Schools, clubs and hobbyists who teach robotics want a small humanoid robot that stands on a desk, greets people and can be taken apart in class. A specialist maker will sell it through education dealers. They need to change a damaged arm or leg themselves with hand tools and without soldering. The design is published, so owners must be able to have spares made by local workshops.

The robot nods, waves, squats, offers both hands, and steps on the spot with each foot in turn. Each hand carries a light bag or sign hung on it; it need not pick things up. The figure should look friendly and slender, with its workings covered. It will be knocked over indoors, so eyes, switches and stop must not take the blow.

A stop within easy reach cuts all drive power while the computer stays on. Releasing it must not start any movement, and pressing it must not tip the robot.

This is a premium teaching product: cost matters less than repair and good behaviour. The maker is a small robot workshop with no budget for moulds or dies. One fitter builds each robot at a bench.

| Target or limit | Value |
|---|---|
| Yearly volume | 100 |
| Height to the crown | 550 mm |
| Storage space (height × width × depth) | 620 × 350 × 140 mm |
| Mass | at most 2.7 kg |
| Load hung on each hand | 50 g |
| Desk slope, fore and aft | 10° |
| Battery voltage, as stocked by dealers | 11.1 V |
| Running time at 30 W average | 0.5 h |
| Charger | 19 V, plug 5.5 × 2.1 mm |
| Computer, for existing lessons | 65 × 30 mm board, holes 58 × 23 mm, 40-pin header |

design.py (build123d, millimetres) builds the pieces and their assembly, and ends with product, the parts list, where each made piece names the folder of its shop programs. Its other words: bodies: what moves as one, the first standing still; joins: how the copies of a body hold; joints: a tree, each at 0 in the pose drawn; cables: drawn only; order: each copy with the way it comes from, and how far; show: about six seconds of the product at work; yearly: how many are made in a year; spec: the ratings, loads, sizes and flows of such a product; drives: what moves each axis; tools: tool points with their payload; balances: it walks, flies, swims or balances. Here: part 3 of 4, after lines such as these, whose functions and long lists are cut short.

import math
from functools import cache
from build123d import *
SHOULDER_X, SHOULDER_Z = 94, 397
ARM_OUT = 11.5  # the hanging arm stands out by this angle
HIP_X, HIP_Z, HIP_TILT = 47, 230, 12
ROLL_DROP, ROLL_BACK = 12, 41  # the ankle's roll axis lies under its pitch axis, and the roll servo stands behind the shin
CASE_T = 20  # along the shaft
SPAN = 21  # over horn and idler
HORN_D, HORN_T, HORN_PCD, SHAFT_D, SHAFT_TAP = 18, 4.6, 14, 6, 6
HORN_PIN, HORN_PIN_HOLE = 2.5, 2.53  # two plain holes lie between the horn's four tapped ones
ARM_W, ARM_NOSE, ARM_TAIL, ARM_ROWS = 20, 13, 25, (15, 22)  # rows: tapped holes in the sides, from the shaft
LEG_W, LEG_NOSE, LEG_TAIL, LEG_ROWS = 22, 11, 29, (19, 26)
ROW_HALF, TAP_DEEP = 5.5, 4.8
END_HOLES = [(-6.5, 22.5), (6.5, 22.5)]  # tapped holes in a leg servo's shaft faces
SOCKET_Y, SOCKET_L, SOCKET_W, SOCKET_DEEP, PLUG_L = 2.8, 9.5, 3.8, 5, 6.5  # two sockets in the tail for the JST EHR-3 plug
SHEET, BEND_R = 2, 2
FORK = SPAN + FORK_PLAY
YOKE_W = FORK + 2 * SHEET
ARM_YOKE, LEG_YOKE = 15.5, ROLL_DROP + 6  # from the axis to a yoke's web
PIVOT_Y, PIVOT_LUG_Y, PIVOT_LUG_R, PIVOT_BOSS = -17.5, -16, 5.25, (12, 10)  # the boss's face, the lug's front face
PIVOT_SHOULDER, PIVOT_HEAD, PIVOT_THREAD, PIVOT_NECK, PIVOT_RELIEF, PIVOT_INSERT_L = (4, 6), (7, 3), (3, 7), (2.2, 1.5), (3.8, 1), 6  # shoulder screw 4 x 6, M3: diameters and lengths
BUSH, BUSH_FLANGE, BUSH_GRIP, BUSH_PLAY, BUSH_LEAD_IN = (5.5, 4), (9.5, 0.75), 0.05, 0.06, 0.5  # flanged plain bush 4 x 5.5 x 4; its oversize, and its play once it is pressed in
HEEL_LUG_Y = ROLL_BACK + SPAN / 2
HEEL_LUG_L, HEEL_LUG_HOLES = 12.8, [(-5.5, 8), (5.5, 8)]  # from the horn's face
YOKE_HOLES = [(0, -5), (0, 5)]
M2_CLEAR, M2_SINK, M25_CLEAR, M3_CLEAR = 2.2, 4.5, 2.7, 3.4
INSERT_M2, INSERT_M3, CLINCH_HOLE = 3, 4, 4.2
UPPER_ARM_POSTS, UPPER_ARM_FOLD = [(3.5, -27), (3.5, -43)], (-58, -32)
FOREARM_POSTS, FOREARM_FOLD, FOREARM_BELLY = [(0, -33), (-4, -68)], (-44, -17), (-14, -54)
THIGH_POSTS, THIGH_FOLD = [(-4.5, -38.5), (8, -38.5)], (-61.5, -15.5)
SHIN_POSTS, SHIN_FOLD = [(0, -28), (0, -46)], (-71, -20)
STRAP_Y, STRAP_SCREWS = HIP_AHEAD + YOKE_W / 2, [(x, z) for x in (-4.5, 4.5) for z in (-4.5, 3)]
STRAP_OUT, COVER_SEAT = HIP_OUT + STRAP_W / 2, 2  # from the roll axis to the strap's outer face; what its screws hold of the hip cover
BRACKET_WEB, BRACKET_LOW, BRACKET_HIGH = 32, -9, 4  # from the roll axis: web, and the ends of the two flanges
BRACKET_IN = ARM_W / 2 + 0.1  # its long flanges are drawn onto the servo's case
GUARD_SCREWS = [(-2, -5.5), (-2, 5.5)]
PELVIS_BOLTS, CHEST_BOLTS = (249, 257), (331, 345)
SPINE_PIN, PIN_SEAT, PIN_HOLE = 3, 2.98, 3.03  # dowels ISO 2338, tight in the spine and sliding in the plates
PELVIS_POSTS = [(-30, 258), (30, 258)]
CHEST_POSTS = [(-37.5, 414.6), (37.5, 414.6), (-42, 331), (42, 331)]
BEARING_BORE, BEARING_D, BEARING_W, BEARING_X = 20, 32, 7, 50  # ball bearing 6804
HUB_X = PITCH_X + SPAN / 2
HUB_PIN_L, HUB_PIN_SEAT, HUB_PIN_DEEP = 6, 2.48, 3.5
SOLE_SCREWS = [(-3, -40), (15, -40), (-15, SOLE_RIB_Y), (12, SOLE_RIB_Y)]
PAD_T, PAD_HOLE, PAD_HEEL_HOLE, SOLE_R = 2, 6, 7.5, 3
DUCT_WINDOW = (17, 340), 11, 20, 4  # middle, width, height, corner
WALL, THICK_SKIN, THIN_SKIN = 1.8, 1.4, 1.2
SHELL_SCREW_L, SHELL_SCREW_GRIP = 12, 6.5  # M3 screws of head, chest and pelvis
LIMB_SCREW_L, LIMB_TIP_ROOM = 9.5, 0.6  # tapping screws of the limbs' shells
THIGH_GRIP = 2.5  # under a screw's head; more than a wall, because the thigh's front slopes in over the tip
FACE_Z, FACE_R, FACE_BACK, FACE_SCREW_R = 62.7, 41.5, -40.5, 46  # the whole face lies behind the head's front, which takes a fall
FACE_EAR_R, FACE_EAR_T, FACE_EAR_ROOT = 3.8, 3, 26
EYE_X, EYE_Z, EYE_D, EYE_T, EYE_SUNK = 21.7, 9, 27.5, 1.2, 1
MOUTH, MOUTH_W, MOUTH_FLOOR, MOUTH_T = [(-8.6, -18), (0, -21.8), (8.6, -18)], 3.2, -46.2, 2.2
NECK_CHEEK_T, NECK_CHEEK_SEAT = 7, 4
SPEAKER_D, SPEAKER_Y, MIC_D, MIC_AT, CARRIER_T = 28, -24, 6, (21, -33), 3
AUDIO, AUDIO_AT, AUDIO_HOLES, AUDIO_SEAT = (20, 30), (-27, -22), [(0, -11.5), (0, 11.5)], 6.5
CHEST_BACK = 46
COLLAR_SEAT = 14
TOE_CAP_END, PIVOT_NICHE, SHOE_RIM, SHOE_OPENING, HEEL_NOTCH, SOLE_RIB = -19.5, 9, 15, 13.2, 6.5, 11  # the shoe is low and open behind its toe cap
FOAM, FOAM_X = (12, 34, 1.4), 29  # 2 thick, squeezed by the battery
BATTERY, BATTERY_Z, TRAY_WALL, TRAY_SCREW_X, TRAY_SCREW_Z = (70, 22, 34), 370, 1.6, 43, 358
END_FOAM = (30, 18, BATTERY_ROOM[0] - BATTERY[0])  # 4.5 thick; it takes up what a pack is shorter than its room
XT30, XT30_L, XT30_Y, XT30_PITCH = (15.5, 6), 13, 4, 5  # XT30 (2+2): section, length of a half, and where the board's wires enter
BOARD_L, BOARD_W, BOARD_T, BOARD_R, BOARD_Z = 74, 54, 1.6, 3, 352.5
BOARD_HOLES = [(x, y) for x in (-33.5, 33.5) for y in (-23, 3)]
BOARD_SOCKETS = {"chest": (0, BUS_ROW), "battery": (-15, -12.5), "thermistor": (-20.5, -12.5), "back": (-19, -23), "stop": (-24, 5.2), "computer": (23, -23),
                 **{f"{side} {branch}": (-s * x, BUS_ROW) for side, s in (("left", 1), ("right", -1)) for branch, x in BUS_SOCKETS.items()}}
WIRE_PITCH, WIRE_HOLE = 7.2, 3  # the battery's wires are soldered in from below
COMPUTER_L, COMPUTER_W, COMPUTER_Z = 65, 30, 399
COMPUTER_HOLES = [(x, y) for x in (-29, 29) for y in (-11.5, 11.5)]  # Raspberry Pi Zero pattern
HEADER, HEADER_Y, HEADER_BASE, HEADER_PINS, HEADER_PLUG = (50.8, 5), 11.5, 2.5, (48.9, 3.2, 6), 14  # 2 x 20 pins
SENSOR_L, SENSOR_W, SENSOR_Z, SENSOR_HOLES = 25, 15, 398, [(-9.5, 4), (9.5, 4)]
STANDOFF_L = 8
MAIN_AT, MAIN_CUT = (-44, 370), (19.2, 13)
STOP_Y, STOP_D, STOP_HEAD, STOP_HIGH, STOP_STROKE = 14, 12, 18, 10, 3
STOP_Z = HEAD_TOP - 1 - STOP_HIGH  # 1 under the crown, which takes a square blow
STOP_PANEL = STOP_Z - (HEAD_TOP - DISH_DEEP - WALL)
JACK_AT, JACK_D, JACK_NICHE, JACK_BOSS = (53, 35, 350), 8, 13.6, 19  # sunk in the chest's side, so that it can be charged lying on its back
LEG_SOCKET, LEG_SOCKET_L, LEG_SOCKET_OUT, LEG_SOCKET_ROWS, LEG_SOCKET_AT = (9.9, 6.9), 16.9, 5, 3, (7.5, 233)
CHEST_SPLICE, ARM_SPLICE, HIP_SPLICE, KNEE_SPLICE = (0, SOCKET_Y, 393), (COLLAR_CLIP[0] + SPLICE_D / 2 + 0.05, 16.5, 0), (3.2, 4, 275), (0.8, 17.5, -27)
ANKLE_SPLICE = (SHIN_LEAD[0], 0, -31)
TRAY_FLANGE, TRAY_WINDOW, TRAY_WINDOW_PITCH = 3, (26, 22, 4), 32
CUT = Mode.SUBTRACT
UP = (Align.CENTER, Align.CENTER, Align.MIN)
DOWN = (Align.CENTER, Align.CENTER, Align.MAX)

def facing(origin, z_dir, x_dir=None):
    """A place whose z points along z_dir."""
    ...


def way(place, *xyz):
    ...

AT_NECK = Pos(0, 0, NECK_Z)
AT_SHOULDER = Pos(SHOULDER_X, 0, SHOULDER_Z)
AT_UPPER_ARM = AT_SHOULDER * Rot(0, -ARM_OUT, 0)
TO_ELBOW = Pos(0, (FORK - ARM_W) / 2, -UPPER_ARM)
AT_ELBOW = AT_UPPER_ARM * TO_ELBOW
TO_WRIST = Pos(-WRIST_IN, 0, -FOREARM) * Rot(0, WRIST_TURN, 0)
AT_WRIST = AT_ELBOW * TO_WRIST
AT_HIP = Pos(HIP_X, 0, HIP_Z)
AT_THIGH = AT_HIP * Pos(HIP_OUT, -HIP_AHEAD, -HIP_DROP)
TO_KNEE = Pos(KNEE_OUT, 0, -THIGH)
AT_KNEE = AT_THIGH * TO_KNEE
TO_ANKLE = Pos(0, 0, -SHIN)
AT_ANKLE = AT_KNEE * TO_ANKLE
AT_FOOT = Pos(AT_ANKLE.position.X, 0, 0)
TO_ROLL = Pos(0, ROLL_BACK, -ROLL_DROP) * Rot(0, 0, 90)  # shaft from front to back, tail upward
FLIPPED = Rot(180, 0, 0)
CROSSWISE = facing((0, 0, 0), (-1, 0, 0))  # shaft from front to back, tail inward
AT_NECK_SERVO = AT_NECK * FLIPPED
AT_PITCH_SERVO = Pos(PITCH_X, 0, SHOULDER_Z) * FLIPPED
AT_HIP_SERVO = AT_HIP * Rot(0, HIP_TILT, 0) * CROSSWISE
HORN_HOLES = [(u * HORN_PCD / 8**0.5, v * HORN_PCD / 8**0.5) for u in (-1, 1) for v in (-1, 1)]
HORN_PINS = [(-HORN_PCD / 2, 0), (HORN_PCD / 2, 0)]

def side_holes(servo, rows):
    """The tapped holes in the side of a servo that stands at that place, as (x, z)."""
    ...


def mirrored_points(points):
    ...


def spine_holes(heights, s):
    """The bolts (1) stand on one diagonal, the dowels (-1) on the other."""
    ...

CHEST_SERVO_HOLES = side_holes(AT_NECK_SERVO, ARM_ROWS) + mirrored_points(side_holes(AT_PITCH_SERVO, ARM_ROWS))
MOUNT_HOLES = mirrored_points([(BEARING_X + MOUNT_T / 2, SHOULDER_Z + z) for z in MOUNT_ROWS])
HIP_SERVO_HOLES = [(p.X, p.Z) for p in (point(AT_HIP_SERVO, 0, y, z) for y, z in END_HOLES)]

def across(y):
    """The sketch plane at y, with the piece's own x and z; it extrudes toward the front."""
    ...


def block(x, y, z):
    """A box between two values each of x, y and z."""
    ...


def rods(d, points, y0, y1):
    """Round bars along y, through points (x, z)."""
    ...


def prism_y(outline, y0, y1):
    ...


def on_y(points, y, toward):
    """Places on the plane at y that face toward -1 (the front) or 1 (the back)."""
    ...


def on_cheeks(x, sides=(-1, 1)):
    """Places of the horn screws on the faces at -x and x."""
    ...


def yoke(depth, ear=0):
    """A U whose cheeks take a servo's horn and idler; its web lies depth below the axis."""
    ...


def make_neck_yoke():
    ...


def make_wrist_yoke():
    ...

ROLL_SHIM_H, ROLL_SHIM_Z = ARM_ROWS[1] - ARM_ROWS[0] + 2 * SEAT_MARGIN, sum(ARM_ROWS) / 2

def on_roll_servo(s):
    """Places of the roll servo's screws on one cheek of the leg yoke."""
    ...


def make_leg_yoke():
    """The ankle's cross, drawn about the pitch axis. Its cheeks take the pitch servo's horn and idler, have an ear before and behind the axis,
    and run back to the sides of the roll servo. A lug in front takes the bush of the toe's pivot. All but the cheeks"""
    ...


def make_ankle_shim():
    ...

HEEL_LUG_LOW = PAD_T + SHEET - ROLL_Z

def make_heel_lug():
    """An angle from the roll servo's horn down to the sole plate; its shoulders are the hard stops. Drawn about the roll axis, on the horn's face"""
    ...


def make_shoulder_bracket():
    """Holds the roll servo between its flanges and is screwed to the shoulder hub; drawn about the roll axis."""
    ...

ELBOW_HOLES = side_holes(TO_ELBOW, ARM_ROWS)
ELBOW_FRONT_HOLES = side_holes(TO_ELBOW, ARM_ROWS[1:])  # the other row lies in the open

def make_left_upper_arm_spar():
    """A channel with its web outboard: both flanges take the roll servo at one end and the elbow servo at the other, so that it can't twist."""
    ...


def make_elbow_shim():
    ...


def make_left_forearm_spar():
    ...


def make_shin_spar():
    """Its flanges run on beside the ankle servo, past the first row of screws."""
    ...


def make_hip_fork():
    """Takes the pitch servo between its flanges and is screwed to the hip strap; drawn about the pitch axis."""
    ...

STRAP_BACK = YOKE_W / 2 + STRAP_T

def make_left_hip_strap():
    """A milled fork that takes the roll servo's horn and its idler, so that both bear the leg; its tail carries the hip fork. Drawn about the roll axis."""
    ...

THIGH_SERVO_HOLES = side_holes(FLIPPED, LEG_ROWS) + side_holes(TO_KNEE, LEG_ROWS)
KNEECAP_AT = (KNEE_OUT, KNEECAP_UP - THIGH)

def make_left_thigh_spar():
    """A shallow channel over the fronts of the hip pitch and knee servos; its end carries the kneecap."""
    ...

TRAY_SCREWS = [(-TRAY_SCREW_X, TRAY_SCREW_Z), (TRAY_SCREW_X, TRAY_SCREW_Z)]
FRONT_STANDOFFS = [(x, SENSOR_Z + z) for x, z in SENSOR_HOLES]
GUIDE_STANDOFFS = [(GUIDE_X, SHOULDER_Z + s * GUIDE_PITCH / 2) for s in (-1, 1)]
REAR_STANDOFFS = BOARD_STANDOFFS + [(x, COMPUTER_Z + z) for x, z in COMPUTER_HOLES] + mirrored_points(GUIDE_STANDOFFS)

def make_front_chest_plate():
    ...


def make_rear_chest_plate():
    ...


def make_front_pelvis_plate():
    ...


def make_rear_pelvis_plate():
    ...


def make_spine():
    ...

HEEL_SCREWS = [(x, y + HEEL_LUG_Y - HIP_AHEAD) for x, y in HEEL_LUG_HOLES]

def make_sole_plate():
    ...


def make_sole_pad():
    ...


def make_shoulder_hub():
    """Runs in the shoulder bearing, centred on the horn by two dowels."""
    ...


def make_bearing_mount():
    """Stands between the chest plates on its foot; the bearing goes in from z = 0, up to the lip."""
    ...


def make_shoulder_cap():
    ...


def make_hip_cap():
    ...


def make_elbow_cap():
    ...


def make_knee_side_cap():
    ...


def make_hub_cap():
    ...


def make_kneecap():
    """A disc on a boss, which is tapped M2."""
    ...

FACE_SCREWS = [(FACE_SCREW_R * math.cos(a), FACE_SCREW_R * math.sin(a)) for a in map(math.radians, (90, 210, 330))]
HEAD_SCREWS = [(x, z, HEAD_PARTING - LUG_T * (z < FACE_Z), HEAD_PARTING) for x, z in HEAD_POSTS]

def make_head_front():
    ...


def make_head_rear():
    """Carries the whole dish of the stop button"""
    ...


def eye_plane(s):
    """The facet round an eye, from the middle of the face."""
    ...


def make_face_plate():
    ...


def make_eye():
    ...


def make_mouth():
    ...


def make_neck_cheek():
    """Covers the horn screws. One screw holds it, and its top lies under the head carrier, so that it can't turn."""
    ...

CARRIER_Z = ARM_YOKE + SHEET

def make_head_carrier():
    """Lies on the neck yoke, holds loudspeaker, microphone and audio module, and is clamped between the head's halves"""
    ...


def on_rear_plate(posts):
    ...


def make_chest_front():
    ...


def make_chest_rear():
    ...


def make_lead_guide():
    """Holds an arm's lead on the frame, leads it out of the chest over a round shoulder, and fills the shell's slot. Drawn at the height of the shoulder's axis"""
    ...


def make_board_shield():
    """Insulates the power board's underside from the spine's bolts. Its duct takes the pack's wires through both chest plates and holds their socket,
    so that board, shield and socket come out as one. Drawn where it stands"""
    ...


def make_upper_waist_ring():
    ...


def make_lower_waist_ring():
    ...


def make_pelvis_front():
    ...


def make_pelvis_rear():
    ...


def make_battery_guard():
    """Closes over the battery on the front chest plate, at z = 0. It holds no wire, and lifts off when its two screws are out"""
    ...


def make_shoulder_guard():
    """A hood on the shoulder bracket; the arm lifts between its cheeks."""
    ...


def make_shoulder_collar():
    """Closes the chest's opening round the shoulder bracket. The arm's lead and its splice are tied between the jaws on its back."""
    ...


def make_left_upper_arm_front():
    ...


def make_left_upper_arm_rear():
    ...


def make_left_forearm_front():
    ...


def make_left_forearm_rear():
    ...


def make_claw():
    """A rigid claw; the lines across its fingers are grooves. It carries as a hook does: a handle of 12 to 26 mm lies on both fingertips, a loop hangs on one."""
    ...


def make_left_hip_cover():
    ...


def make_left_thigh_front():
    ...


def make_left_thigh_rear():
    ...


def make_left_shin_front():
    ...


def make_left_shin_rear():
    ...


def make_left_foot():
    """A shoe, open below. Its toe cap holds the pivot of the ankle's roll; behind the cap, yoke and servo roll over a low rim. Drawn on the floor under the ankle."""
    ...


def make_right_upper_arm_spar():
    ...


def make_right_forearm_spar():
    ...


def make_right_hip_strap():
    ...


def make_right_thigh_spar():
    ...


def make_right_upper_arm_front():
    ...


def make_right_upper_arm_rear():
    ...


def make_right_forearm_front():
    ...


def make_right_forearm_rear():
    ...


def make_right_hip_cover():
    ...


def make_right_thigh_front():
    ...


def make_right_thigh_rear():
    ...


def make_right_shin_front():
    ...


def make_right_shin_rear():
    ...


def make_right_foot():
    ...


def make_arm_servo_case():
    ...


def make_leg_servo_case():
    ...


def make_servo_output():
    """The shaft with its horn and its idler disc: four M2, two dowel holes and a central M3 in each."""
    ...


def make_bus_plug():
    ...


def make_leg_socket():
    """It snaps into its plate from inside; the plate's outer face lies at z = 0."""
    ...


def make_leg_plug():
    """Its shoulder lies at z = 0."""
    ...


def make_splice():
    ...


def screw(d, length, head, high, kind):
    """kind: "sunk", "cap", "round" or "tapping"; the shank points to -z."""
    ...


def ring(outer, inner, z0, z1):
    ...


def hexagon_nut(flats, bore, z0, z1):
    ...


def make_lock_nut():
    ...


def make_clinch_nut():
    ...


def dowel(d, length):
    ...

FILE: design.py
def make_pivot_screw():
    """Its shoulder seats at z = 0."""
    (d, length), (head, high) = PIVOT_SHOULDER, PIVOT_HEAD
    with BuildPart() as part:
        Cylinder(d / 2, length - PIVOT_RELIEF[1], align=UP)
        Cylinder(PIVOT_RELIEF[0] / 2, length, align=UP)
        Cylinder(PIVOT_NECK[0] / 2, PIVOT_NECK[1], align=DOWN)
        with Locations((0, 0, -PIVOT_NECK[1])):
            Cylinder(PIVOT_THREAD[0] / 2, PIVOT_THREAD[1] - PIVOT_NECK[1], align=DOWN)
        with Locations((0, 0, length)):
            Cylinder(head / 2, high, align=UP)
        chamfer(part.edges().group_by(Axis.Z)[0] + part.edges().group_by(Axis.Z)[-1], 0.3)
        with BuildSketch(Plane.XY.offset(length + high)):
            RegularPolygon(d / 4, 6, major_radius=False)
        extrude(amount=-high / 2, mode=CUT)
    return part.part


def make_pivot_bush():
    """Its flange seats at z = 0."""
    (d, length), (flange, thick), bore = BUSH, BUSH_FLANGE, PIVOT_SHOULDER[0] + BUSH_PLAY
    with BuildPart() as part:
        add([ring(d + BUSH_GRIP, bore, thick - length, 0), ring(flange, bore, 0, thick)])
        chamfer(part.edges().group_by(Axis.Z)[0].sort_by(SortBy.RADIUS)[-1], BUSH_LEAD_IN)
    return part.part


def make_battery_socket():
    """Its wires enter at z = 0."""
    with BuildPart() as part:
        Box(*XT30, XT30_L, align=UP)
        with Locations((0, 0, XT30_L)):
            Box(XT30[0] - 1.6, XT30[1] - 1.6, 6, align=DOWN, mode=CUT)
    return part.part


def make_battery_plug():
    """Its shoulder lies at z = 0."""
    with BuildPart() as part:
        Box(*XT30, XT30_L, align=UP)
        Box(XT30[0] - 1.58, XT30[1] - 1.58, 6, align=DOWN)
    return part.part


def make_battery_pad():
    with BuildPart() as part:
        Box(*FOAM, align=UP)
    return part.part


def make_battery_end_pad():
    with BuildPart() as part:
        Box(*END_FOAM, align=UP)
    return part.part


def make_battery():
    with BuildPart() as part:
        Box(BATTERY[0], BATTERY[2], BATTERY[1], align=UP)
        fillet(part.edges().filter_by(Axis.X), 2.5)
    return part.part


def bare_board(long, wide, thick, holes):
    with BuildPart() as part:
        with BuildSketch():
            RectangleRounded(long, wide, BOARD_R)
            with Locations(*holes):
                Circle(M25_CLEAR / 2, mode=CUT)
        extrude(amount=thick)
    return part.part


def make_power_board():
    with BuildPart() as part:
        add(bare_board(BOARD_L, BOARD_W, BOARD_T, BOARD_HOLES))
        with Locations(BOARD_SOCKETS["battery"]):
            with GridLocations(0, WIRE_PITCH, 1, 2):
                Cylinder(WIRE_HOLE / 2, BOARD_T, align=UP, mode=CUT)
    return part.part

def make_computer():
    with BuildPart() as part:
        add(bare_board(COMPUTER_L, COMPUTER_W, BOARD_T, COMPUTER_HOLES))
        add([block(x, y, (BOARD_T, BOARD_T + high)) for x, y, high in (
            ((-13, 2), (-7, 7), 1.2), ((5, 17), (-6, 6), 1.6), ((-31, -19), (-5, 7), 1.4),
            ((-25, -14), (-15, -8), 3.2), ((5, 13), (-15, -9.5), 2.6), ((17, 25), (-15, -9.5), 2.6))])  # processor, radio, card, sockets
        with Locations((0, HEADER_Y, BOARD_T)):
            Box(*HEADER, HEADER_BASE, align=UP)
            Box(*HEADER_PINS[:2], HEADER_BASE + HEADER_PINS[2], align=UP)
    return part.part


def make_header_plug():
    with BuildPart() as part:
        Box(*HEADER, HEADER_PLUG, align=UP)
        Box(HEADER_PINS[0] - 0.02, HEADER_PINS[1] - 0.02, HEADER_PINS[2], align=UP, mode=CUT)
        with Locations((0, 0, HEADER_PINS[2])):
            Box(HEADER[0] - 1, HEADER[1] - 1, HEADER_PLUG, align=UP, mode=CUT)
    return part.part


def make_audio_module():
    with BuildPart() as part:
        add(bare_board(*AUDIO, BOARD_T, AUDIO_HOLES))
        add([block(x, y, (BOARD_T, BOARD_T + high)) for x, y, high in (
            ((-3, 2), (-2.5, 2.5), 1), ((-9.5, -6), (-7, 7), 4.5), ((5, 9.5), (1, 7), 4.5), ((5, 9.5), (-7, -1), 4.5))])  # codec; sockets for computer, loudspeaker, microphone
    return part.part


def make_inertial_sensor():
    with BuildPart() as part:
        add(bare_board(SENSOR_L, SENSOR_W, BOARD_T, SENSOR_HOLES))
        add([block((-2, 2), (0, 4), (BOARD_T, BOARD_T + 1)), block((-5, 5), (-7, -3), (BOARD_T, BOARD_T + 3))])
    return part.part


def make_loudspeaker():
    with BuildPart() as part:
        with BuildSketch(Plane.XZ):
            Polygon((0, 1.2), (4, 2), (12, 0.6), (12, 0), (SPEAKER_D / 2, 0), (SPEAKER_D / 2, 1.6), (11, 2.6), (6.8, 2.6), (6.8, 5), (0, 5), align=None)
        revolve(axis=Axis.Z)
    return part.part


def make_microphone():
    with BuildPart() as part:
        Cylinder(MIC_D / 2, 2.7, align=UP)
    return part.part


def make_main_switch():
    long, wide = MAIN_CUT
    with BuildPart() as part:
        Box(21, 15, 2, align=UP)
        Box(long - 0.3, wide - 0.3, 12.5, align=DOWN)
        add([prism_y([(s * (long / 2 - 0.2), -0.8), (s * (long / 2 + 0.55), -2.9), (s * (long / 2 - 0.2), -8.1)], -2.9, 2.9) for s in (-1, 1)])  # snap wedges
        add(block((-8.4, 8.4), (-5.6, 5.6), (-4.6, 3)), mode=CUT)
        add(rods(1.3, [(0, 1)], -6.1, 6.1), mode=CUT)
        with Locations((0, 0, -12.5), (7, 0, -12.5)):
            Box(0.8, 4.8, 7.5, align=DOWN)
    return part.part


def make_main_rocker():
    with BuildPart() as part:
        add(prism_y([(-7.9, -1), (7.9, -1), (7.6, 4.2), (0, 1.6), (-7.9, 1.6)], -5.4, 5.4))
        add(rods(1.2, [(0, 1)], -6, 6))
    return part.part


def make_stop_switch():
    with BuildPart() as part:
        Cylinder(7, 1.5, align=UP)
        Cylinder(STOP_D / 2, 12, align=DOWN)
        Cylinder(STOP_D / 2 - 1, 18, align=DOWN)
        with Locations((-2.5, 0, -18), (2.5, 0, -18)):
            Box(0.5, 2.2, 5, align=DOWN)
        with Locations((0, 0, -1 - STOP_STROKE)):
            Cylinder(4.6, 10, align=UP, mode=CUT)
    return part.part


def make_stop_button():
    with BuildPart() as part:
        with Locations((0, 0, STOP_HIGH)):
            Cylinder(STOP_HEAD / 2, 5, align=DOWN)
            fillet(part.edges().filter_by(GeomType.CIRCLE).sort_by(Axis.Z)[-1], 2.5)
            Cylinder(4.5, STOP_HIGH + 1, align=DOWN)
    return part.part


def make_charging_socket():
    with BuildPart() as part:
        Cylinder(5, 2, align=UP)
        Cylinder(JACK_D / 2, 8, align=DOWN)
        Cylinder(3.25, 13, align=DOWN)
        add(ring(5.7, 2, -7, 2), mode=CUT)
    return part.part


# ---- Assembly: every copy is placed once, in the order in which it goes in
# A servo is driven to its zero before its horn is screwed. The trunk's leads are laid in the open frame; a limb brings its own, and plugs in from behind
PLACES, BODIES, JOINS, ORDER = {}, {"torso": []}, [], []
SIDES = {"left": 1, "right": -1}


def sided(place, s):
    """The left side's place, or its image on the right."""
    if s > 0:
        return place
    at, x, z = place.position, way(place, 1, 0, 0), way(place, 0, 0, 1)
    return facing((-at.X, at.Y, at.Z), (-z.X, z.Y, z.Z), (x.X, -x.Y, -x.Z))


def listed(vector, digits=3):
    return [round(v, digits) + 0.0 for v in Vector(vector)]


class Bench:
    """The steps of the whole robot, or of a group that is built aside. Places and ways are given in a link's frame, on the left side."""

    def __init__(self, body, frame=Pos(), s=1, steps=None):
        self.body, self.frame, self.s, self.steps = body, frame, s, [] if steps is None else steps

    def on(self, body, frame):
        return Bench(body, frame, self.s, self.steps)

    def aside(self):
        return Bench(self.body, self.frame, self.s)

    def copy(self, piece, place=Pos(), body=None):
        PLACES.setdefault(piece, []).append(sided(self.frame * place, self.s))
        name = f"{piece}-{len(PLACES[piece])}"
        BODIES.setdefault(body or self.body, []).append(name)
        return name

    def step(self, copies, come=None, travel=40):
        self.steps.append({"put": copies})
        if come:
            x, y, z = way(self.frame, *come).normalized()
            self.steps[-1].update({"from": listed((self.s * x, y, z), 5), "travel": travel})

    def put(self, piece, place=Pos(), come=None, travel=40):
        name = self.copy(piece, place)
        self.step([name], come, travel)
        return name

    def drive(self, piece, places, travel=10, pressed_in=None):
        """Screws, nuts, caps and inserts, each along its own axis."""
        ways = {}
        for place in places:
            ways.setdefault(tuple(listed(way(place, 0, 0, 1), 5)), []).append(self.copy(piece, place))
        for come, names in ways.items():
            self.step(names, come, travel)
            JOINS.extend([name, pressed_in, "press"] for name in names if pressed_in)
        return [name for names in ways.values() for name in names]

    def fit(self, group, name, come, travel=40):
        ORDER.append({"group": name, "steps": group.steps})
        self.step(["@" + name], come, travel)

    def servo(self, joint, kind, place, moves, come=None, turn=0):
        """turn: how far its horn stands turned."""
        case, output = self.copy(f"{kind} servo case", place), self.copy(f"{kind} servo output", place * Rot(turn, 0, 0), moves)
        self.step([case, output], come)
        SERVOS[joint] = (kind, case, output)
        SOCKETS[joint] = (self.body, self.frame * place * Pos(0, 0, (ARM_TAIL if kind == "Arm" else LEG_TAIL) - SOCKET_DEEP))

    def plug(self, joint, *sockets):
        """Plugs leads into a servo: -1 and 1 are its two sockets; where both are used, 1 goes on to the next servo."""
        self.on(*SOCKETS[joint]).drive("Bus plug", [Pos(0, y * SOCKET_Y, 0) for y in sockets], SOCKET_DEEP + 0.5, SERVOS[joint][1])

    def yoke(self, yoke, depth, place, holder):
        """Screws a yoke's web to the inserts of the piece that it carries."""
        self.drive("Insert M3", [place * Pos(x, y, -depth - SHEET) for x, y in YOKE_HOLES], pressed_in=holder)
        self.put(yoke, place, way(place, 0, 0, 1))
        self.drive("Yoke screw", [place * Pos(x, y, -depth) for x, y in YOKE_HOLES], 30)

    def limb_shells(self, name, posts, web, grip=WALL):
        self.put(f"{name} front", come=FRONT)
        self.put(f"{name} rear", come=BACK)
        self.drive("Limb screw", on_y(posts, web + SHEET + grip, 1), 50)

    def trunk_shells(self, name, posts, rear=None):
        front = self.aside()
        shell = front.put(f"{name} front")
        front.drive("Insert M3", [facing((x, y, z), BACK) for x, z, y, _ in posts], pressed_in=shell)
        if name == "Head":
            fit_face(front)
        self.fit(front, f"{name.lower()} front", FRONT, 70)
        if rear:
            self.fit(rear, f"{name.lower()} rear", BACK, 70)
        else:
            self.put(f"{name} rear", come=BACK, travel=70)
        self.drive("Shell screw", [facing((x, y + SHELL_SCREW_GRIP, z), BACK) for x, z, y, _ in posts], 60)

    def screw_fork(self, seats, horn_screws):
        """A pin in the end of the shaft centres the fork while the horn screws are tightened; a cap's stem or a centre screw then takes its place at each seat."""
        self.drive("Servo screw", horn_screws, 20)
        return seats

    def pitch_fork(self):
        return self.screw_fork([facing((s * YOKE_W / 2, 0, 0), (s, 0, 0)) for s in (-1, 1)], on_cheeks(YOKE_W / 2))

    def caps(self, seats, *pieces):
        for seat, piece in zip(seats, pieces * 2):
            self.drive(piece, [seat], 20)


SERVOS, SOCKETS = {}, {}
FRONT, BACK, OUT, ABOVE, BELOW = (0, -1, 0), (0, 1, 0), (1, 0, 0), (0, 0, 1), (0, 0, -1)
PLATE_Y = ARM_W / 2 + SHEET
AT_BOARD = facing((0, ARM_W / 2 + STANDOFF_L, BOARD_Z), BACK, (-1, 0, 0))
AT_COMPUTER = facing((0, ARM_W / 2 + STANDOFF_L, COMPUTER_Z), BACK)
AT_SENSOR = facing((0, -ARM_W / 2 - STANDOFF_L, SENSOR_Z), FRONT)
AT_MAIN = facing((MAIN_AT[0], CHEST_BACK, MAIN_AT[1]), BACK, ABOVE)
AT_STOP = AT_NECK * Pos(0, STOP_Y, STOP_Z)
AT_JACK = facing(JACK_AT, OUT, ABOVE)
AT_XT30 = facing((DUCT_WINDOW[0][0], XT30_Y, DUCT_WINDOW[0][1]), FRONT, ABOVE)
AT_LEG_SOCKETS = on_y(mirrored_points([LEG_SOCKET_AT]), PLATE_Y, 1)


def pin_spine(bench, heights):
    """Two dowels square both plates to the spine."""
    bench.drive("Spine dowel", [facing((x, PLATE_Y, z), FRONT) for x, z in spine_holes(heights, -1)], 30, "Spine-1")


def bolt_to_spine(bench, heights):
    bench.drive("Spine bolt", on_y(spine_holes(heights, 1), PLATE_Y, 1), 35)
    bench.drive("Lock nut", on_y(spine_holes(heights, 1), -PLATE_Y, -1))


def chest_plate_group(bench, name, s, standoffs):
    group = bench.aside()
    plate = group.put(f"{name} chest plate")
    group.drive("Standoff", on_y(standoffs, s * ARM_W / 2, s), pressed_in=plate)
    if s < 0:
        group.drive("Clinch nut", on_y(TRAY_SCREWS, -ARM_W / 2, 1), pressed_in=plate)
    bench.fit(group, f"{name.lower()} plate", (0, s, 0))


def fit_bearing(bench, side):
    shoulder, group = f"{side} shoulder", bench.aside()
    at_bearing, at_hub = facing((BEARING_X, 0, SHOULDER_Z), OUT), facing((HUB_X, 0, SHOULDER_Z), OUT, ABOVE)
    mount = group.put("Bearing mount", at_bearing)
    outer, inner = group.copy("Bearing outer ring", at_bearing), group.copy("Bearing inner ring", at_bearing, shoulder)
    group.step([outer, inner], (-1, 0, 0))
    rotor = group.on(shoulder, at_hub)
    hub = rotor.put("Shoulder hub", come=BELOW)
    rotor.drive("Hub dowel", [Pos(y, x, HUB_PIN_DEEP) * FLIPPED for x, y in HORN_PINS], pressed_in=hub)
    JOINS.extend([[outer, mount, "press"], [inner, hub, "press"]])
    bench.fit(group, f"{side} shoulder bearing", OUT)


def build_frame(bench):
    """Pelvis and chest are built as sandwiches: the servos are laid on the front plate, and the rear plate closes over them.
    The legs' feeds are drawn through the bare spine first, and their sockets snap into the rear pelvis plate as it is offered up."""
    halves = {side: Bench("torso", s=s, steps=bench.steps) for side, s in SIDES.items()}
    bench.put("Spine")
    for half in halves.values():
        half.put("Splice", Pos(HIP_SPLICE), BELOW)
    pin_spine(bench, PELVIS_BOLTS)
    bench.put("Front pelvis plate", come=FRONT)
    for side, half in halves.items():
        half.servo(f"{side} hip roll", "Leg", AT_HIP_SERVO, f"{side} hip", BACK, -HIP_TILT)
        half.drive("Servo screw", on_y(HIP_SERVO_HOLES, -PLATE_Y, -1))
        half.plug(f"{side} hip roll", -1)
    group = bench.aside()
    plate = group.put("Rear pelvis plate")
    JOINS.extend([group.put("Leg socket", place, FRONT, 20), plate, "snap"] for place in AT_LEG_SOCKETS)
    bench.fit(group, "rear pelvis plate", BACK)
    bench.drive("Servo screw", on_y(mirrored_points(HIP_SERVO_HOLES), PLATE_Y, 1))
    bolt_to_spine(bench, PELVIS_BOLTS)
    bench.put("Lower waist ring", come=ABOVE, travel=100)
    bench.put("Upper waist ring", come=ABOVE, travel=70)
    pin_spine(bench, CHEST_BOLTS)
    chest_plate_group(bench, "Front", -1, FRONT_STANDOFFS)
    bench.servo("neck", "Arm", AT_NECK_SERVO, "head", BACK)
    bench.plug("neck", -1)
    bench.put("Splice", Pos(CHEST_SPLICE), BACK)
    for side, half in halves.items():
        half.servo(f"{side} shoulder pitch", "Arm", AT_PITCH_SERVO, f"{side} shoulder", BACK)
        half.plug(f"{side} shoulder pitch", -1)
    bench.drive("Servo screw", on_y(CHEST_SERVO_HOLES, -PLATE_Y, -1))
    for side, half in halves.items():
        fit_bearing(half, side)
    chest_plate_group(bench, "Rear", 1, REAR_STANDOFFS)
    bench.drive("Servo screw", on_y(CHEST_SERVO_HOLES, PLATE_Y, 1))
    bolt_to_spine(bench, CHEST_BOLTS)


def build_shoulder(bench, side):
    link = bench.on(f"{side} shoulder", AT_SHOULDER)
    group = link.aside()
    half_turn = 0 if bench.s > 0 else 180  # the same pieces serve both sides
    turned, upturned = Rot(0, 0, half_turn), Rot(0, half_turn, 0)
    guard = group.put("Shoulder guard", turned)
    group.drive("Insert M2", [facing((x, y, BRACKET_IN + SHEET), BELOW) for x, y in GUARD_SCREWS], pressed_in=guard)
    group.put("Shoulder bracket", turned, (-1, 0, 0))
    group.drive("Servo screw", [facing((x, y, BRACKET_IN), BELOW) for x, y in GUARD_SCREWS], 30)
    group.put("Shoulder collar", upturned, (-1, 0, 0))
    link.fit(group, f"{side} shoulder bracket", OUT)
    link.drive("Hub screw", [facing((-BRACKET_WEB, y, z), OUT) for y, z in HORN_HOLES], 70)
    for s in (-1, 1):  # after the hub's screws, so that the bearing settles on the servo's axis
        bench.drive("Frame screw", on_y(MOUNT_HOLES[:2], s * PLATE_Y, s))
    bench.put("Lead guide", Pos(0, 0, SHOULDER_Z) * upturned, BACK)
    bench.drive("Board screw", on_y(GUIDE_STANDOFFS, ARM_W / 2 + STANDOFF_L + SHEET, 1), 20)


def build_arm(bench, side):
    name = side.capitalize()
    claw = Bench(f"{side} claw", AT_WRIST, bench.s)
    claw.yoke("Wrist yoke", ARM_YOKE, Pos(), claw.put("Claw"))

    forearm = Bench(f"{side} forearm", AT_ELBOW, bench.s)
    forearm.put(f"{name} forearm spar")
    forearm.servo(f"{side} wrist", "Arm", TO_WRIST, claw.body, FRONT)
    forearm.drive("Servo screw", on_y(side_holes(TO_WRIST, ARM_ROWS), PLATE_Y, 1))
    forearm.plug(f"{side} wrist", -1)
    forearm.limb_shells(f"{name} forearm", FOREARM_POSTS, ARM_W / 2)
    wrist = forearm.on(claw.body, AT_WRIST)
    wrist.fit(claw, f"{side} claw", BELOW)
    wrist.caps(wrist.pitch_fork(), "Hub cap")

    arm = Bench(f"{side} upper arm", AT_UPPER_ARM, bench.s)
    arm.put(f"{name} upper arm spar")
    arm.servo(f"{side} elbow", "Arm", TO_ELBOW, forearm.body, BELOW)
    arm.drive("Servo screw", on_y(ELBOW_HOLES, YOKE_W / 2, 1))
    arm.put("Elbow shim", TO_ELBOW * facing((0, -ARM_W / 2, ARM_ROWS[1]), FRONT), BELOW)
    arm.drive("Servo screw", on_y(ELBOW_FRONT_HOLES, -YOKE_W / 2, -1))
    arm.on(f"{side} shoulder", AT_SHOULDER).servo(f"{side} shoulder roll", "Arm", CROSSWISE, arm.body, (-1, 0, 0), -ARM_OUT)
    roll_seats = arm.screw_fork([facing((0, s * YOKE_W / 2, 0), (0, s, 0)) for s in (-1, 1)], on_y(HORN_HOLES, -YOKE_W / 2, -1) + on_y(HORN_HOLES, YOKE_W / 2, 1))
    elbow = arm.on(forearm.body, AT_ELBOW)
    elbow.fit(forearm, f"{side} forearm", BELOW)
    elbow_centres = elbow.pitch_fork()
    arm.plug(f"{side} elbow", -1, 1)
    arm.limb_shells(f"{name} upper arm", UPPER_ARM_POSTS, FORK / 2)
    elbow.caps(elbow_centres, "Elbow cap")
    arm.plug(f"{side} shoulder roll", 1)  # its lead lies on the servo's back, and passes the collar with it

    link = bench.on(f"{side} shoulder", AT_SHOULDER)
    link.fit(arm, f"{side} arm", OUT, 60)
    link.put("Splice", facing(ARM_SPLICE, BACK), BACK, 20)
    for piece, row, seat in (("Servo screw", ARM_ROWS[0], BRACKET_IN + SHEET), ("Long servo screw", ARM_ROWS[1], COLLAR_SEAT)):
        link.drive(piece, [facing((-row, y, s * seat), (0, 0, s)) for s in (-1, 1) for y in (-ROW_HALF, ROW_HALF)], 15)
    bench.on(arm.body, AT_UPPER_ARM).caps(roll_seats, "Shoulder cap", "Elbow cap")


def build_foot(bench, side):
    """The yoke goes onto the toe's pivot while the driver has its way from behind; the heel lug is screwed to the horn first, and settles on the sole plate."""
    foot = Bench(f"{side} foot", AT_FOOT, bench.s)
    shoe = foot.put(f"{side.capitalize()} foot")
    toe, pivot = foot.on(foot.body, AT_ANKLE), on_y([(0, -ROLL_DROP)], PIVOT_Y, 1)
    toe.drive("Pivot insert", pivot, pressed_in=shoe)
    laid = lambda z, thick: Pos(0, 0, z) if bench.s > 0 else Pos(0, 0, z + thick) * Rot(0, 180, 0)  # the right sole is the left one turned over
    plate = foot.put("Sole plate", laid(PAD_T, SHEET), BELOW)
    foot.drive("Short screw", [facing((x, y, PAD_T), BELOW) for x, y in SOLE_SCREWS])

    cross = foot.on(f"{side} ankle cross", AT_ANKLE)
    group = cross.aside()
    yoke = group.put("Leg yoke")
    group.drive("Pivot bush", on_y([(0, -ROLL_DROP)], PIVOT_LUG_Y, -1), pressed_in=yoke)
    cross.fit(group, f"{side} leg yoke", ABOVE)
    toe.drive("Pivot screw", pivot, 20)
    cross.servo(f"{side} ankle roll", "Arm", TO_ROLL, foot.body, ABOVE)
    for s in (-1, 1):
        cross.put("Ankle shim", TO_ROLL * facing((0, s * ARM_W / 2, ROLL_SHIM_Z), (0, s, 0)), ABOVE)
        cross.drive("Servo screw", on_roll_servo(-s))

    heel = foot.on(foot.body, AT_ANKLE * Pos(0, HEEL_LUG_Y, -ROLL_DROP))
    group = heel.aside()
    lug = group.put("Heel lug")
    group.drive("Clinch nut", [Pos(x, y, HEEL_LUG_LOW + SHEET) for x, y in HEEL_LUG_HOLES], pressed_in=lug)
    ORDER.append({"group": f"{side} heel lug", "steps": group.steps})
    heel.steps.append({"put": [f"@{side} heel lug"], "path": [[0, 0, HEEL_NOTCH - PAD_T - SHEET + 0.5], [0, 30, 0]]})
    heel.drive("Centre screw", heel.screw_fork(on_y([(0, 0)], SHEET, 1), on_y(HORN_HOLES, SHEET, 1)), 20)
    foot.drive("Yoke screw", [facing((x, y, PAD_T), BELOW) for x, y in HEEL_SCREWS])
    JOINS.append([foot.put("Sole pad", laid(0, PAD_T), BELOW), plate, "glue"])
    return foot


def build_leg(bench, side):
    name = side.capitalize()
    foot = build_foot(bench, side)

    shin = Bench(f"{side} shin", AT_KNEE, bench.s)
    shin.put("Shin spar")
    shin.servo(f"{side} ankle", "Leg", TO_ANKLE, f"{side} ankle cross", BACK)
    shin.drive("Servo screw", on_y(side_holes(TO_ANKLE, LEG_ROWS), -LEG_W / 2 - SHEET, -1))
    shin.plug(f"{side} ankle", -1)
    shin.put("Splice", facing(ANKLE_SPLICE, BELOW), BACK, 20)
    shin.limb_shells(f"{name} shin", SHIN_POSTS, -LEG_W / 2 - SHEET)
    ankle = shin.on(f"{side} ankle cross", AT_ANKLE)
    ankle.fit(foot, f"{side} foot", BELOW)
    ankle.caps(ankle.pitch_fork(), "Hub cap")
    ankle.plug(f"{side} ankle roll", 1)

    leg = Bench(f"{side} thigh", AT_THIGH, bench.s)
    leg.put(f"{name} thigh spar")
    leg.drive("Kneecap", on_y([KNEECAP_AT], -LEG_W / 2 - SHEET, -1))
    leg.drive("Servo screw", on_y([KNEECAP_AT], -LEG_W / 2, 1))
    leg.servo(f"{side} hip pitch", "Leg", FLIPPED, f"{side} hip", BACK)
    leg.servo(f"{side} knee", "Leg", TO_KNEE, shin.body, BACK)
    leg.drive("Servo screw", on_y(THIGH_SERVO_HOLES, -LEG_W / 2 - SHEET, -1))
    fork = leg.on(f"{side} hip", AT_THIGH)
    group = fork.aside()
    group.on(fork.body, AT_HIP).put(f"{name} hip strap")
    group.put("Hip fork", come=FRONT)
    group.drive("Servo screw", on_y(STRAP_SCREWS, STRAP_Y - SHEET, -1), 35)
    fork.fit(group, f"{side} hip fork", BACK)
    fork.drive("Centre screw", fork.pitch_fork(), 20)
    knee = leg.on(shin.body, AT_KNEE)
    knee.fit(shin, f"{side} shin", BELOW)
    knee_centres = knee.pitch_fork()
    leg.plug(f"{side} hip pitch", -1)
    leg.plug(f"{side} knee", -1)
    leg.put("Splice", facing(KNEE_SPLICE, BELOW), BACK, 20)
    leg.limb_shells(f"{name} thigh", THIGH_POSTS, -LEG_W / 2 - SHEET, THIGH_GRIP)
    knee.caps(knee_centres, "Knee side cap")

    hip = bench.on(f"{side} hip", AT_HIP)
    hip.fit(leg, f"{side} leg", OUT)
    centre = hip.screw_fork(on_y([(0, 0)], -YOKE_W / 2, -1), on_y(HORN_HOLES, -YOKE_W / 2, -1))
    hip.drive("Strap screw", on_y(HORN_HOLES, STRAP_BACK, 1), 15)
    hip.put(f"{name} hip cover", come=OUT)
    hip.drive("Yoke screw", [facing((STRAP_OUT + COVER_SEAT, y, 0), OUT) for _, y in YOKE_HOLES], 20)
    hip.caps(centre, "Hip cap")


def fit_face(bench):
    face = bench.on("head", AT_NECK * Pos(0, 0, FACE_Z))
    plate = face.put("Face plate", come=BACK, travel=70)
    face.drive("Limb screw", on_y(FACE_SCREWS, FACE_BACK + FACE_EAR_T, 1), 60)
    for piece, place in [("Eye", eye_plane(s).offset(-EYE_SUNK).location) for s in (-1, 1)] + [("Mouth", across(MOUTH_FLOOR).location)]:
        JOINS.append([face.put(piece, place, way(place, 0, 0, 1), 10), plate, "glue"])


def build_head(bench):
    head = bench.on("head", AT_NECK)
    group = head.aside()
    carrier = group.put("Head carrier")
    group.yoke("Neck yoke", ARM_YOKE, FLIPPED, carrier)
    for piece, (x, y) in (("Loudspeaker", (0, SPEAKER_Y)), ("Microphone", MIC_AT)):
        JOINS.append([group.put(piece, Pos(x, y, CARRIER_Z + 1.5), ABOVE), carrier, "glue"])
    at_audio = Pos(*AUDIO_AT, CARRIER_Z + AUDIO_SEAT)
    group.put("Audio module", at_audio, ABOVE)
    group.drive("Short screw", [at_audio * Pos(x, y, BOARD_T) for x, y in AUDIO_HOLES])
    head.fit(group, "head carrier", ABOVE)
    head.drive("Servo screw", on_cheeks(YOKE_W / 2))
    head.drive("Neck cheek", [facing((s * YOKE_W / 2, 0, 0), (s, 0, 0), (0, s, 0)) for s in (-1, 1)])
    head.drive("Cheek screw", [facing((s * (YOKE_W / 2 + NECK_CHEEK_SEAT), 0, 0), (s, 0, 0)) for s in (-1, 1)], 15)


def head_rear_group(bench):
    group = bench.aside()
    group.put("Head rear")
    at_stop = Pos(0, STOP_Y, STOP_Z)
    group.step([group.copy("Stop switch", at_stop), group.copy("Stop button", at_stop, "stop button")], ABOVE)
    group.put("Stop nut", at_stop, BELOW)
    return group


def build_electrics(bench):
    """Gives the chest's rear shell with what is fitted to it."""
    group = bench.aside()
    shield = group.put("Board shield")
    inlet = group.put("Battery socket", AT_XT30, FRONT, 20)
    JOINS.append([inlet, shield, "glue"])
    group.put("Power board", AT_BOARD, BACK)
    bench.fit(group, "power board", BACK)
    bench.drive("Board screw", [AT_BOARD * Pos(x, y, BOARD_T) for x, y in BOARD_HOLES])
    for piece, place, holes in (("Computer", AT_COMPUTER, COMPUTER_HOLES), ("Inertial sensor", AT_SENSOR, SENSOR_HOLES)):
        bench.put(piece, place, way(place, 0, 0, 1))
        bench.drive("Board screw", [place * Pos(x, y, BOARD_T) for x, y in holes])
    bench.drive("Header plug", [AT_COMPUTER * Pos(0, HEADER_Y, BOARD_T + HEADER_BASE)], pressed_in="Computer-1")
    for x in (-FOAM_X, FOAM_X):
        JOINS.append([bench.put("Battery pad", facing((x, -PLATE_Y, BATTERY_Z), FRONT), FRONT), "Front chest plate-1", "glue"])
    at_battery = facing((-END_FOAM[2] / 2, -PLATE_Y - FOAM[2], BATTERY_Z), FRONT)
    pack = bench.put("Battery", at_battery, FRONT)
    JOINS.append([bench.put("Battery end pad", at_battery * facing((BATTERY[0] / 2, 0, BATTERY[1] / 2), OUT), OUT, 10), pack, "glue"])
    bench.put("Battery guard", facing((0, -PLATE_Y, BATTERY_Z), FRONT), FRONT)
    bench.drive("Frame screw", on_y(TRAY_SCREWS, -PLATE_Y - TRAY_FLANGE, -1), 30)
    bench.drive("Battery plug", [AT_XT30 * Pos(0, 0, XT30_L)], pressed_in=inlet)
    back = bench.aside()
    shell = back.put("Chest rear")
    back.step([back.copy("Main switch", AT_MAIN), back.copy("Main rocker", AT_MAIN, "main rocker")], BACK)
    JOINS.append(["Main switch-1", shell, "snap"])
    back.put("Charging socket", AT_JACK, OUT)
    back.put("Socket nut", AT_JACK, (-1, 0, 0), 20)
    return back


def build_robot():
    robot = Bench("torso")
    build_frame(robot)
    build_head(robot)
    for build in (build_shoulder, build_leg, build_arm):
        for side, s in SIDES.items():
            build(Bench("torso", s=s, steps=robot.steps), side)
    robot.trunk_shells("Pelvis", on_rear_plate(PELVIS_POSTS))
    for k, place in enumerate(AT_LEG_SOCKETS, 1):
        robot.drive("Leg plug", [place * Pos(0, 0, LEG_SOCKET_OUT)], pressed_in=f"Leg socket-{k}")
    chest_rear = build_electrics(robot)
    head = robot.on("head", AT_NECK)
    head.trunk_shells("Head", HEAD_SCREWS, head_rear_group(head))  # before the chest, in which the stop button is plugged in
    robot.trunk_shells("Chest", on_rear_plate(CHEST_POSTS), chest_rear)
    ORDER.extend(robot.steps)


build_robot()


def copies(piece, shape):
    return [place * shape for place in PLACES[piece]]

if __name__ == "__main__":
    assembly = Compound(children=[
        *copies("Spine", make_spine()),  # Spine
        *copies("Front pelvis plate", make_front_pelvis_plate()),  # Front pelvis plate
        *copies("Rear pelvis plate", make_rear_pelvis_plate()),  # Rear pelvis plate
        *copies("Front chest plate", make_front_chest_plate()),  # Front chest plate
        *copies("Rear chest plate", make_rear_chest_plate()),  # Rear chest plate
        *copies("Bearing mount", make_bearing_mount()),  # Bearing mount
        *copies("Shoulder hub", make_shoulder_hub()),  # Shoulder hub
        *copies("Shoulder bracket", make_shoulder_bracket()),  # Shoulder bracket
        *copies("Neck yoke", make_neck_yoke()),  # Neck yoke
        *copies("Wrist yoke", make_wrist_yoke()),  # Wrist yoke
        *copies("Leg yoke", make_leg_yoke()),  # Leg yoke
        *copies("Ankle shim", make_ankle_shim()),  # Ankle shim
        *copies("Heel lug", make_heel_lug()),  # Heel lug
        *copies("Shin spar", make_shin_spar()),  # Shin spar
        *copies("Sole plate", make_sole_plate()),  # Sole plate
        *copies("Sole pad", make_sole_pad()),  # Sole pad
        *copies("Left upper arm spar", make_left_upper_arm_spar()),  # Left upper arm spar
        *copies("Right upper arm spar", make_right_upper_arm_spar()),  # Right upper arm spar
        *copies("Elbow shim", make_elbow_shim()),  # Elbow shim
        *copies("Left forearm spar", make_left_forearm_spar()),  # Left forearm spar
        *copies("Right forearm spar", make_right_forearm_spar()),  # Right forearm spar
        *copies("Hip fork", make_hip_fork()),  # Hip fork
        *copies("Left hip strap", make_left_hip_strap()),  # Left hip strap
        *copies("Right hip strap", make_right_hip_strap()),  # Right hip strap
        *copies("Left thigh spar", make_left_thigh_spar()),  # Left thigh spar
        *copies("Right thigh spar", make_right_thigh_spar()),  # Right thigh spar
        *copies("Shoulder cap", make_shoulder_cap()),  # Shoulder cap
        *copies("Hip cap", make_hip_cap()),  # Hip cap
        *copies("Elbow cap", make_elbow_cap()),  # Elbow cap
        *copies("Knee side cap", make_knee_side_cap()),  # Knee side cap
        *copies("Hub cap", make_hub_cap()),  # Hub cap
        *copies("Kneecap", make_kneecap()),  # Kneecap
        *copies("Head front", make_head_front()),  # Head front
        *copies("Head rear", make_head_rear()),  # Head rear
        *copies("Face plate", make_face_plate()),  # Face plate
        *copies("Eye", make_eye()),  # Eye
        *copies("Mouth", make_mouth()),  # Mouth
        *copies("Head carrier", make_head_carrier()),  # Head carrier
        *copies("Neck cheek", make_neck_cheek()),  # Neck cheek
        *copies("Chest front", make_chest_front()),  # Chest front
        *copies("Chest rear", make_chest_rear()),  # Chest rear
        *copies("Upper waist ring", make_upper_waist_ring()),  # Upper waist ring
        *copies("Lower waist ring", make_lower_waist_ring()),  # Lower waist ring
        *copies("Pelvis front", make_pelvis_front()),  # Pelvis front
        *copies("Pelvis rear", make_pelvis_rear()),  # Pelvis rear
        *copies("Battery guard", make_battery_guard()),  # Battery guard
        *copies("Board shield", make_board_shield()),  # Board shield
        *copies("Lead guide", make_lead_guide()),  # Lead guide
        *copies("Shoulder guard", make_shoulder_guard()),  # Shoulder guard
        *copies("Shoulder collar", make_shoulder_collar()),  # Shoulder collar
        *copies("Claw", make_claw()),  # Claw
        *copies("Left upper arm front", make_left_upper_arm_front()),  # Left upper arm front
        *copies("Right upper arm front", make_right_upper_arm_front()),  # Right upper arm front
        *copies("Left upper arm rear", make_left_upper_arm_rear()),  # Left upper arm rear
        *copies("Right upper arm rear", make_right_upper_arm_rear()),  # Right upper arm rear
        *copies("Left forearm front", make_left_forearm_front()),  # Left forearm front
        *copies("Right forearm front", make_right_forearm_front()),  # Right forearm front
        *copies("Left forearm rear", make_left_forearm_rear()),  # Left forearm rear
        *copies("Right forearm rear", make_right_forearm_rear()),  # Right forearm rear
        *copies("Left hip cover", make_left_hip_cover()),  # Left hip cover
        *copies("Right hip cover", make_right_hip_cover()),  # Right hip cover
        *copies("Left thigh front", make_left_thigh_front()),  # Left thigh front
        *copies("Right thigh front", make_right_thigh_front()),  # Right thigh front
        *copies("Left thigh rear", make_left_thigh_rear()),  # Left thigh rear
        *copies("Right thigh rear", make_right_thigh_rear()),  # Right thigh rear
        *copies("Left shin front", make_left_shin_front()),  # Left shin front
        *copies("Right shin front", make_right_shin_front()),  # Right shin front
        *copies("Left shin rear", make_left_shin_rear()),  # Left shin rear
        *copies("Right shin rear", make_right_shin_rear()),  # Right shin rear
        *copies("Left foot", make_left_foot()),  # Left foot
        *copies("Right foot", make_right_foot()),  # Right foot
        *copies("Power board", make_power_board()),  # Power board
        *copies("Arm servo case", make_arm_servo_case()),  # Arm servo case
        *copies("Arm servo output", make_servo_output()),  # Arm servo output
        *copies("Leg servo case", make_leg_servo_case()),  # Leg servo case
        *copies("Leg servo output", make_servo_output()),  # Leg servo output
        *copies("Bus plug", make_bus_plug()),  # Bus plug
        *copies("Bearing outer ring", ring(BEARING_D, 24, 0, BEARING_W)),  # Bearing outer ring
        *copies("Bearing inner ring", ring(23.8, BEARING_BORE, 0, BEARING_W)),  # Bearing inner ring
        *copies("Pivot bush", make_pivot_bush()),  # Pivot bush
        *copies("Splice", make_splice()),  # Splice
        *copies("Leg socket", make_leg_socket()),  # Leg socket
        *copies("Leg plug", make_leg_plug()),  # Leg plug
        *copies("Battery socket", make_battery_socket()),  # Battery socket
        *copies("Battery plug", make_battery_plug()),  # Battery plug
        *copies("Battery pad", make_battery_pad()),  # Battery pad
        *copies("Battery end pad", make_battery_end_pad()),  # Battery end pad
        *copies("Battery", make_battery()),  # Battery
        *copies("Computer", make_computer()),  # Computer
        *copies("Header plug", make_header_plug()),  # Header plug
        *copies("Audio module", make_audio_module()),  # Audio module
        *copies("Inertial sensor", make_inertial_sensor()),  # Inertial sensor
        *copies("Loudspeaker", make_loudspeaker()),  # Loudspeaker
        *copies("Microphone", make_microphone()),  # Microphone
        *copies("Main switch", make_main_switch()),  # Main switch
        *copies("Main rocker", make_main_rocker()),  # Main rocker
        *copies("Stop switch", make_stop_switch()),  # Stop switch
        *copies("Stop button", make_stop_button()),  # Stop button
        *copies("Charging socket", make_charging_socket()),  # Charging socket
        *copies("Stop nut", hexagon_nut(14, STOP_D, -STOP_PANEL - 3, -STOP_PANEL)),  # Stop nut
        *copies("Socket nut", hexagon_nut(10, JACK_D, -WALL - 2, -WALL)),  # Socket nut
        *copies("Servo screw", screw(2, 6, 4.48, 1.24, "sunk")),  # Servo screw
        *copies("Long servo screw", screw(2, 8, 4.48, 1.24, "sunk")),  # Long servo screw
        *copies("Strap screw", screw(2, 10, 4.48, 1.24, "sunk")),  # Strap screw
        *copies("Cheek screw", screw(3, 10, 5.5, 3, "cap")),  # Cheek screw
        *copies("Centre screw", screw(3, 6, 5.5, 3, "cap")),  # Centre screw
        *copies("Hub screw", screw(2, 20, 3.8, 2, "cap")),  # Hub screw
        *copies("Yoke screw", screw(3, 6, 5.7, 1.65, "round")),  # Yoke screw
        *copies("Frame screw", screw(3, 8, 5.7, 1.65, "round")),  # Frame screw
        *copies("Shell screw", screw(3, SHELL_SCREW_L, 5.5, 3, "cap")),  # Shell screw
        *copies("Spine bolt", screw(3, 30, 5.7, 1.65, "round")),  # Spine bolt
        *copies("Board screw", screw(2.5, 6, 4.7, 1.4, "round")),  # Board screw
        *copies("Limb screw", screw(2.2, LIMB_SCREW_L, 4.2, 1.8, "tapping")),  # Limb screw
        *copies("Short screw", screw(2.2, 6.5, 4.2, 1.8, "tapping")),  # Short screw
        *copies("Pivot screw", make_pivot_screw()),  # Pivot screw
        *copies("Lock nut", make_lock_nut()),  # Lock nut
        *copies("Spine dowel", dowel(SPINE_PIN, 2 * PLATE_Y)),  # Spine dowel
        *copies("Hub dowel", dowel(HORN_PIN, HUB_PIN_L)),  # Hub dowel
        *copies("Clinch nut", make_clinch_nut()),  # Clinch nut
        *copies("Standoff", ring(CLINCH_HOLE, 2.5, 0, STANDOFF_L)),  # Standoff
        *copies("Insert M3", ring(INSERT_M3, 3, -4, 0)),  # Insert M3
        *copies("Pivot insert", ring(INSERT_M3, 3, -PIVOT_INSERT_L, 0)),  # Pivot insert
        *copies("Insert M2", ring(INSERT_M2, 2, -4, 0)),  # Insert M2
    ])


# ---- The product
SHELL, BLACK, BRIGHT = "#d6c1a0 paint", "black anodised", "brushed aluminium"
ARM_SERVO = "low-profile serial bus servo 38 x 20 x 20, 12 V, 1.2 N m, 1.3 A stall, metal gears, magnetic encoder, with horn and floating idler"
LEG_SERVO = "low-profile serial bus servo 40 x 22 x 20, 12 V, 2.45 N m, 2.7 A stall, metal gears, magnetic encoder, with horn and floating idler"
RATINGS = {"Arm": {"rated": 0.48, "peak": 1.2, "speed": 400, "brake": False}, "Leg": {"rated": 0.98, "peak": 2.45, "speed": 300, "brake": False}}


def made(names, material, finish):
    return {name: {"folder": name.lower().replace(" ", "_"), "material": material, "finish": finish} for name in names}


def pairs(*names):
    return [f"{side} {name}" for name in names for side in ("Left", "Right")]


def thread(d, start, end, male=False):
    return {"male": male, "d": d, "pitch": {2: 0.4, 3: 0.5, 8: 1, 12: 0.75}[d], "from": listed(start), "to": listed(end)}


def case_threads(width, rows, end_holes=()):
    return ([thread(2, (x, s * width / 2, z), (x, s * (width / 2 - TAP_DEEP), z)) for s in (-1, 1) for x, z in side_holes(Pos(), rows)]
            + [thread(2, (s * CASE_T / 2, y, z), (s * (CASE_T / 2 - TAP_DEEP), y, z)) for s in (-1, 1) for y, z in end_holes])


OUTPUT_THREADS = [thread(d, (s * SPAN / 2, y, z), (s * (SPAN / 2 - deep), y, z))
                  for s in (-1, 1) for d, deep, holes in ((2, HORN_T, HORN_HOLES), (3, SHAFT_TAP, [(0, 0)])) for y, z in holes]

PIECES = {
    **made(["Head front", "Head rear", "Face plate", "Neck cheek", "Chest front", "Chest rear", "Upper waist ring", "Lower waist ring", "Pelvis front", "Pelvis rear",
            "Shoulder guard", "Claw"] + pairs("upper arm front", "upper arm rear", "forearm front", "forearm rear", "hip cover",
                                              "thigh front", "thigh rear", "shin front", "shin rear", "foot"), "PA12", SHELL),
    **made(["Shoulder collar", "Lead guide"], "PA12", "#aaa49c paint"),
    **made(["Head carrier", "Battery guard", "Board shield"], "PA12", "light grey plastic"),
    **made(["Eye", "Mouth"], "resin", "#353130 plastic"),
    **made(["Front chest plate", "Rear chest plate", "Front pelvis plate", "Rear pelvis plate", "Shoulder bracket", "Neck yoke", "Hip fork"] + pairs("thigh spar"),
           "aluminium 5052-H32", BLACK),
    **made(pairs("hip strap"), "aluminium 6061-T6", BLACK),
    **made(["Wrist yoke", "Leg yoke", "Ankle shim", "Heel lug", "Shin spar", "Sole plate", "Elbow shim"] + pairs("upper arm spar", "forearm spar"), "aluminium 5052-H32", "aluminium"),
    **made(["Spine"], "aluminium 6063-T6", "aluminium"),
    **made(["Bearing mount", "Shoulder hub"], "aluminium 6061-T6", "aluminium"),
    **made(["Shoulder cap", "Hip cap", "Elbow cap", "Knee side cap", "Hub cap", "Kneecap"], "aluminium 6061-T6", BRIGHT),
    **made(["Sole pad"], "rubber", "#b9a585 rubber"),
    **made(["Power board"], "FR4", "green plastic"),
    "Arm servo case": {"bought": ARM_SERVO, "finish": BLACK, "material": "aluminium 6061-T6", "grams": 36, "threads": case_threads(ARM_W, ARM_ROWS)},
    "Arm servo output": {"bought": ARM_SERVO, "finish": "aluminium", "material": "aluminium 7075-T6", "grams": 7, "threads": OUTPUT_THREADS},
    "Leg servo case": {"bought": LEG_SERVO, "finish": BLACK, "material": "aluminium 6061-T6", "grams": 48, "threads": case_threads(LEG_W, LEG_ROWS, END_HOLES)},
    "Leg servo output": {"bought": LEG_SERVO, "finish": "aluminium", "material": "aluminium 7075-T6", "grams": 7, "threads": OUTPUT_THREADS},
    "Bus plug": {"bought": "keyed 3-pin crimp plug JST EHR-3, 2.5 pitch, 3 A", "finish": "white plastic", "material": "PA6", "grams": 0.3},
    "Splice": {"bought": "three brass crimp splices for 22 to 20 AWG wires, 9 A, each in heat-shrink sleeve", "finish": "black rubber", "material": "brass C360", "grams": 0.4},
    "Leg socket": {"bought": "snap-in panel socket Micro-Fit+ 3.0, 2 x 3 pins, keyed, 8 A", "finish": "black plastic", "material": "PA6", "grams": 1.5},
    "Leg plug": {"bought": "latching crimp plug Micro-Fit+ 3.0, 2 x 3 pins, keyed, 8 A", "finish": "black plastic", "material": "PA6", "grams": 1.2},
    "Bearing outer ring": {"bought": "BEARING 6804"},
    "Bearing inner ring": {"bought": "BEARING 6804"},
    "Pivot bush": {"bought": "flanged plain bush 4 x 5.5 x 4, flange 9.5, plastic", "finish": "dark grey plastic", "material": "filled pa6 with solid lubricant", "grams": 0.12},
    "Battery socket": {"bought": "XT30 (2+2) male plug on 14 AWG wires, 30 A peak", "finish": "yellow plastic", "material": "PA6", "grams": 2},
    "Battery plug": {"bought": "XT30 (2+2) female plug on the pack's 14 AWG wires, 30 A peak", "finish": "yellow plastic", "material": "PA6", "grams": 2},
    "Battery pad": {"bought": "self-adhesive foam strip 12 x 2, 34 long", "finish": "black rubber", "material": "foam", "grams": 0.1},
    "Battery end pad": {"bought": "self-adhesive foam pad 30 x 18 x 4.5", "finish": "black rubber", "material": "foam", "grams": 0.2},
    "Battery": {"bought": "lithium polymer pack 3S 11.1 V 1500 mAh 25C, 35 A, with protection and balancing board and thermistor", "finish": "blue plastic", "grams": 115},
    "Computer": {"bought": "single-board computer 65 x 30 with radio and 40-pin header, 5 V 3 W", "finish": "green plastic", "material": "FR4", "grams": 12},
    "Header plug": {"bought": "keyed crimp plug 2 x 20, 2.54 pitch, 3 A", "finish": "black plastic", "material": "PA6", "grams": 3},
    "Audio module": {"bought": "I2S audio codec module 30 x 20 with microphone bias, preamplifier, A/D converter and 1 W amplifier, 5 V",
                     "finish": "blue plastic", "material": "FR4", "grams": 3},
    "Inertial sensor": {"bought": "six-axis inertial sensor module 25 x 15, I2C, 3.3 V", "finish": "blue plastic", "material": "FR4", "grams": 2},
    "Loudspeaker": {"bought": "round voice loudspeaker, 28 mm, 8 ohm 0.5 W", "finish": "zinc steel", "material": "steel DC01", "grams": 6},
    "Microphone": {"bought": "round electret microphone, 6 mm, -42 dB", "finish": "aluminium", "material": "aluminium 1050-H14", "grams": 0.3},
    "Main switch": {"bought": "snap-in rocker switch, 1-pole, 10 A, for a cut-out of 19.2 x 13", "finish": "black plastic", "material": "PA6", "grams": 3},
    "Main rocker": {"bought": "snap-in rocker switch, 1-pole, 10 A, for a cut-out of 19.2 x 13", "finish": "black plastic", "material": "PA6", "grams": 1},
    "Stop switch": {"bought": "mushroom stop button for a 12 mm hole, head 18, latching, twist to release, normally closed, 1 A", "finish": "stainless steel", "material": "stainless steel 304", "grams": 5,
                    "threads": [thread(STOP_D, (0, 0, 0), (0, 0, -12), True)]},
    "Stop button": {"bought": "mushroom stop button for a 12 mm hole, head 18, latching, twist to release, normally closed, 1 A", "finish": "red plastic", "material": "PA6", "grams": 1.5},
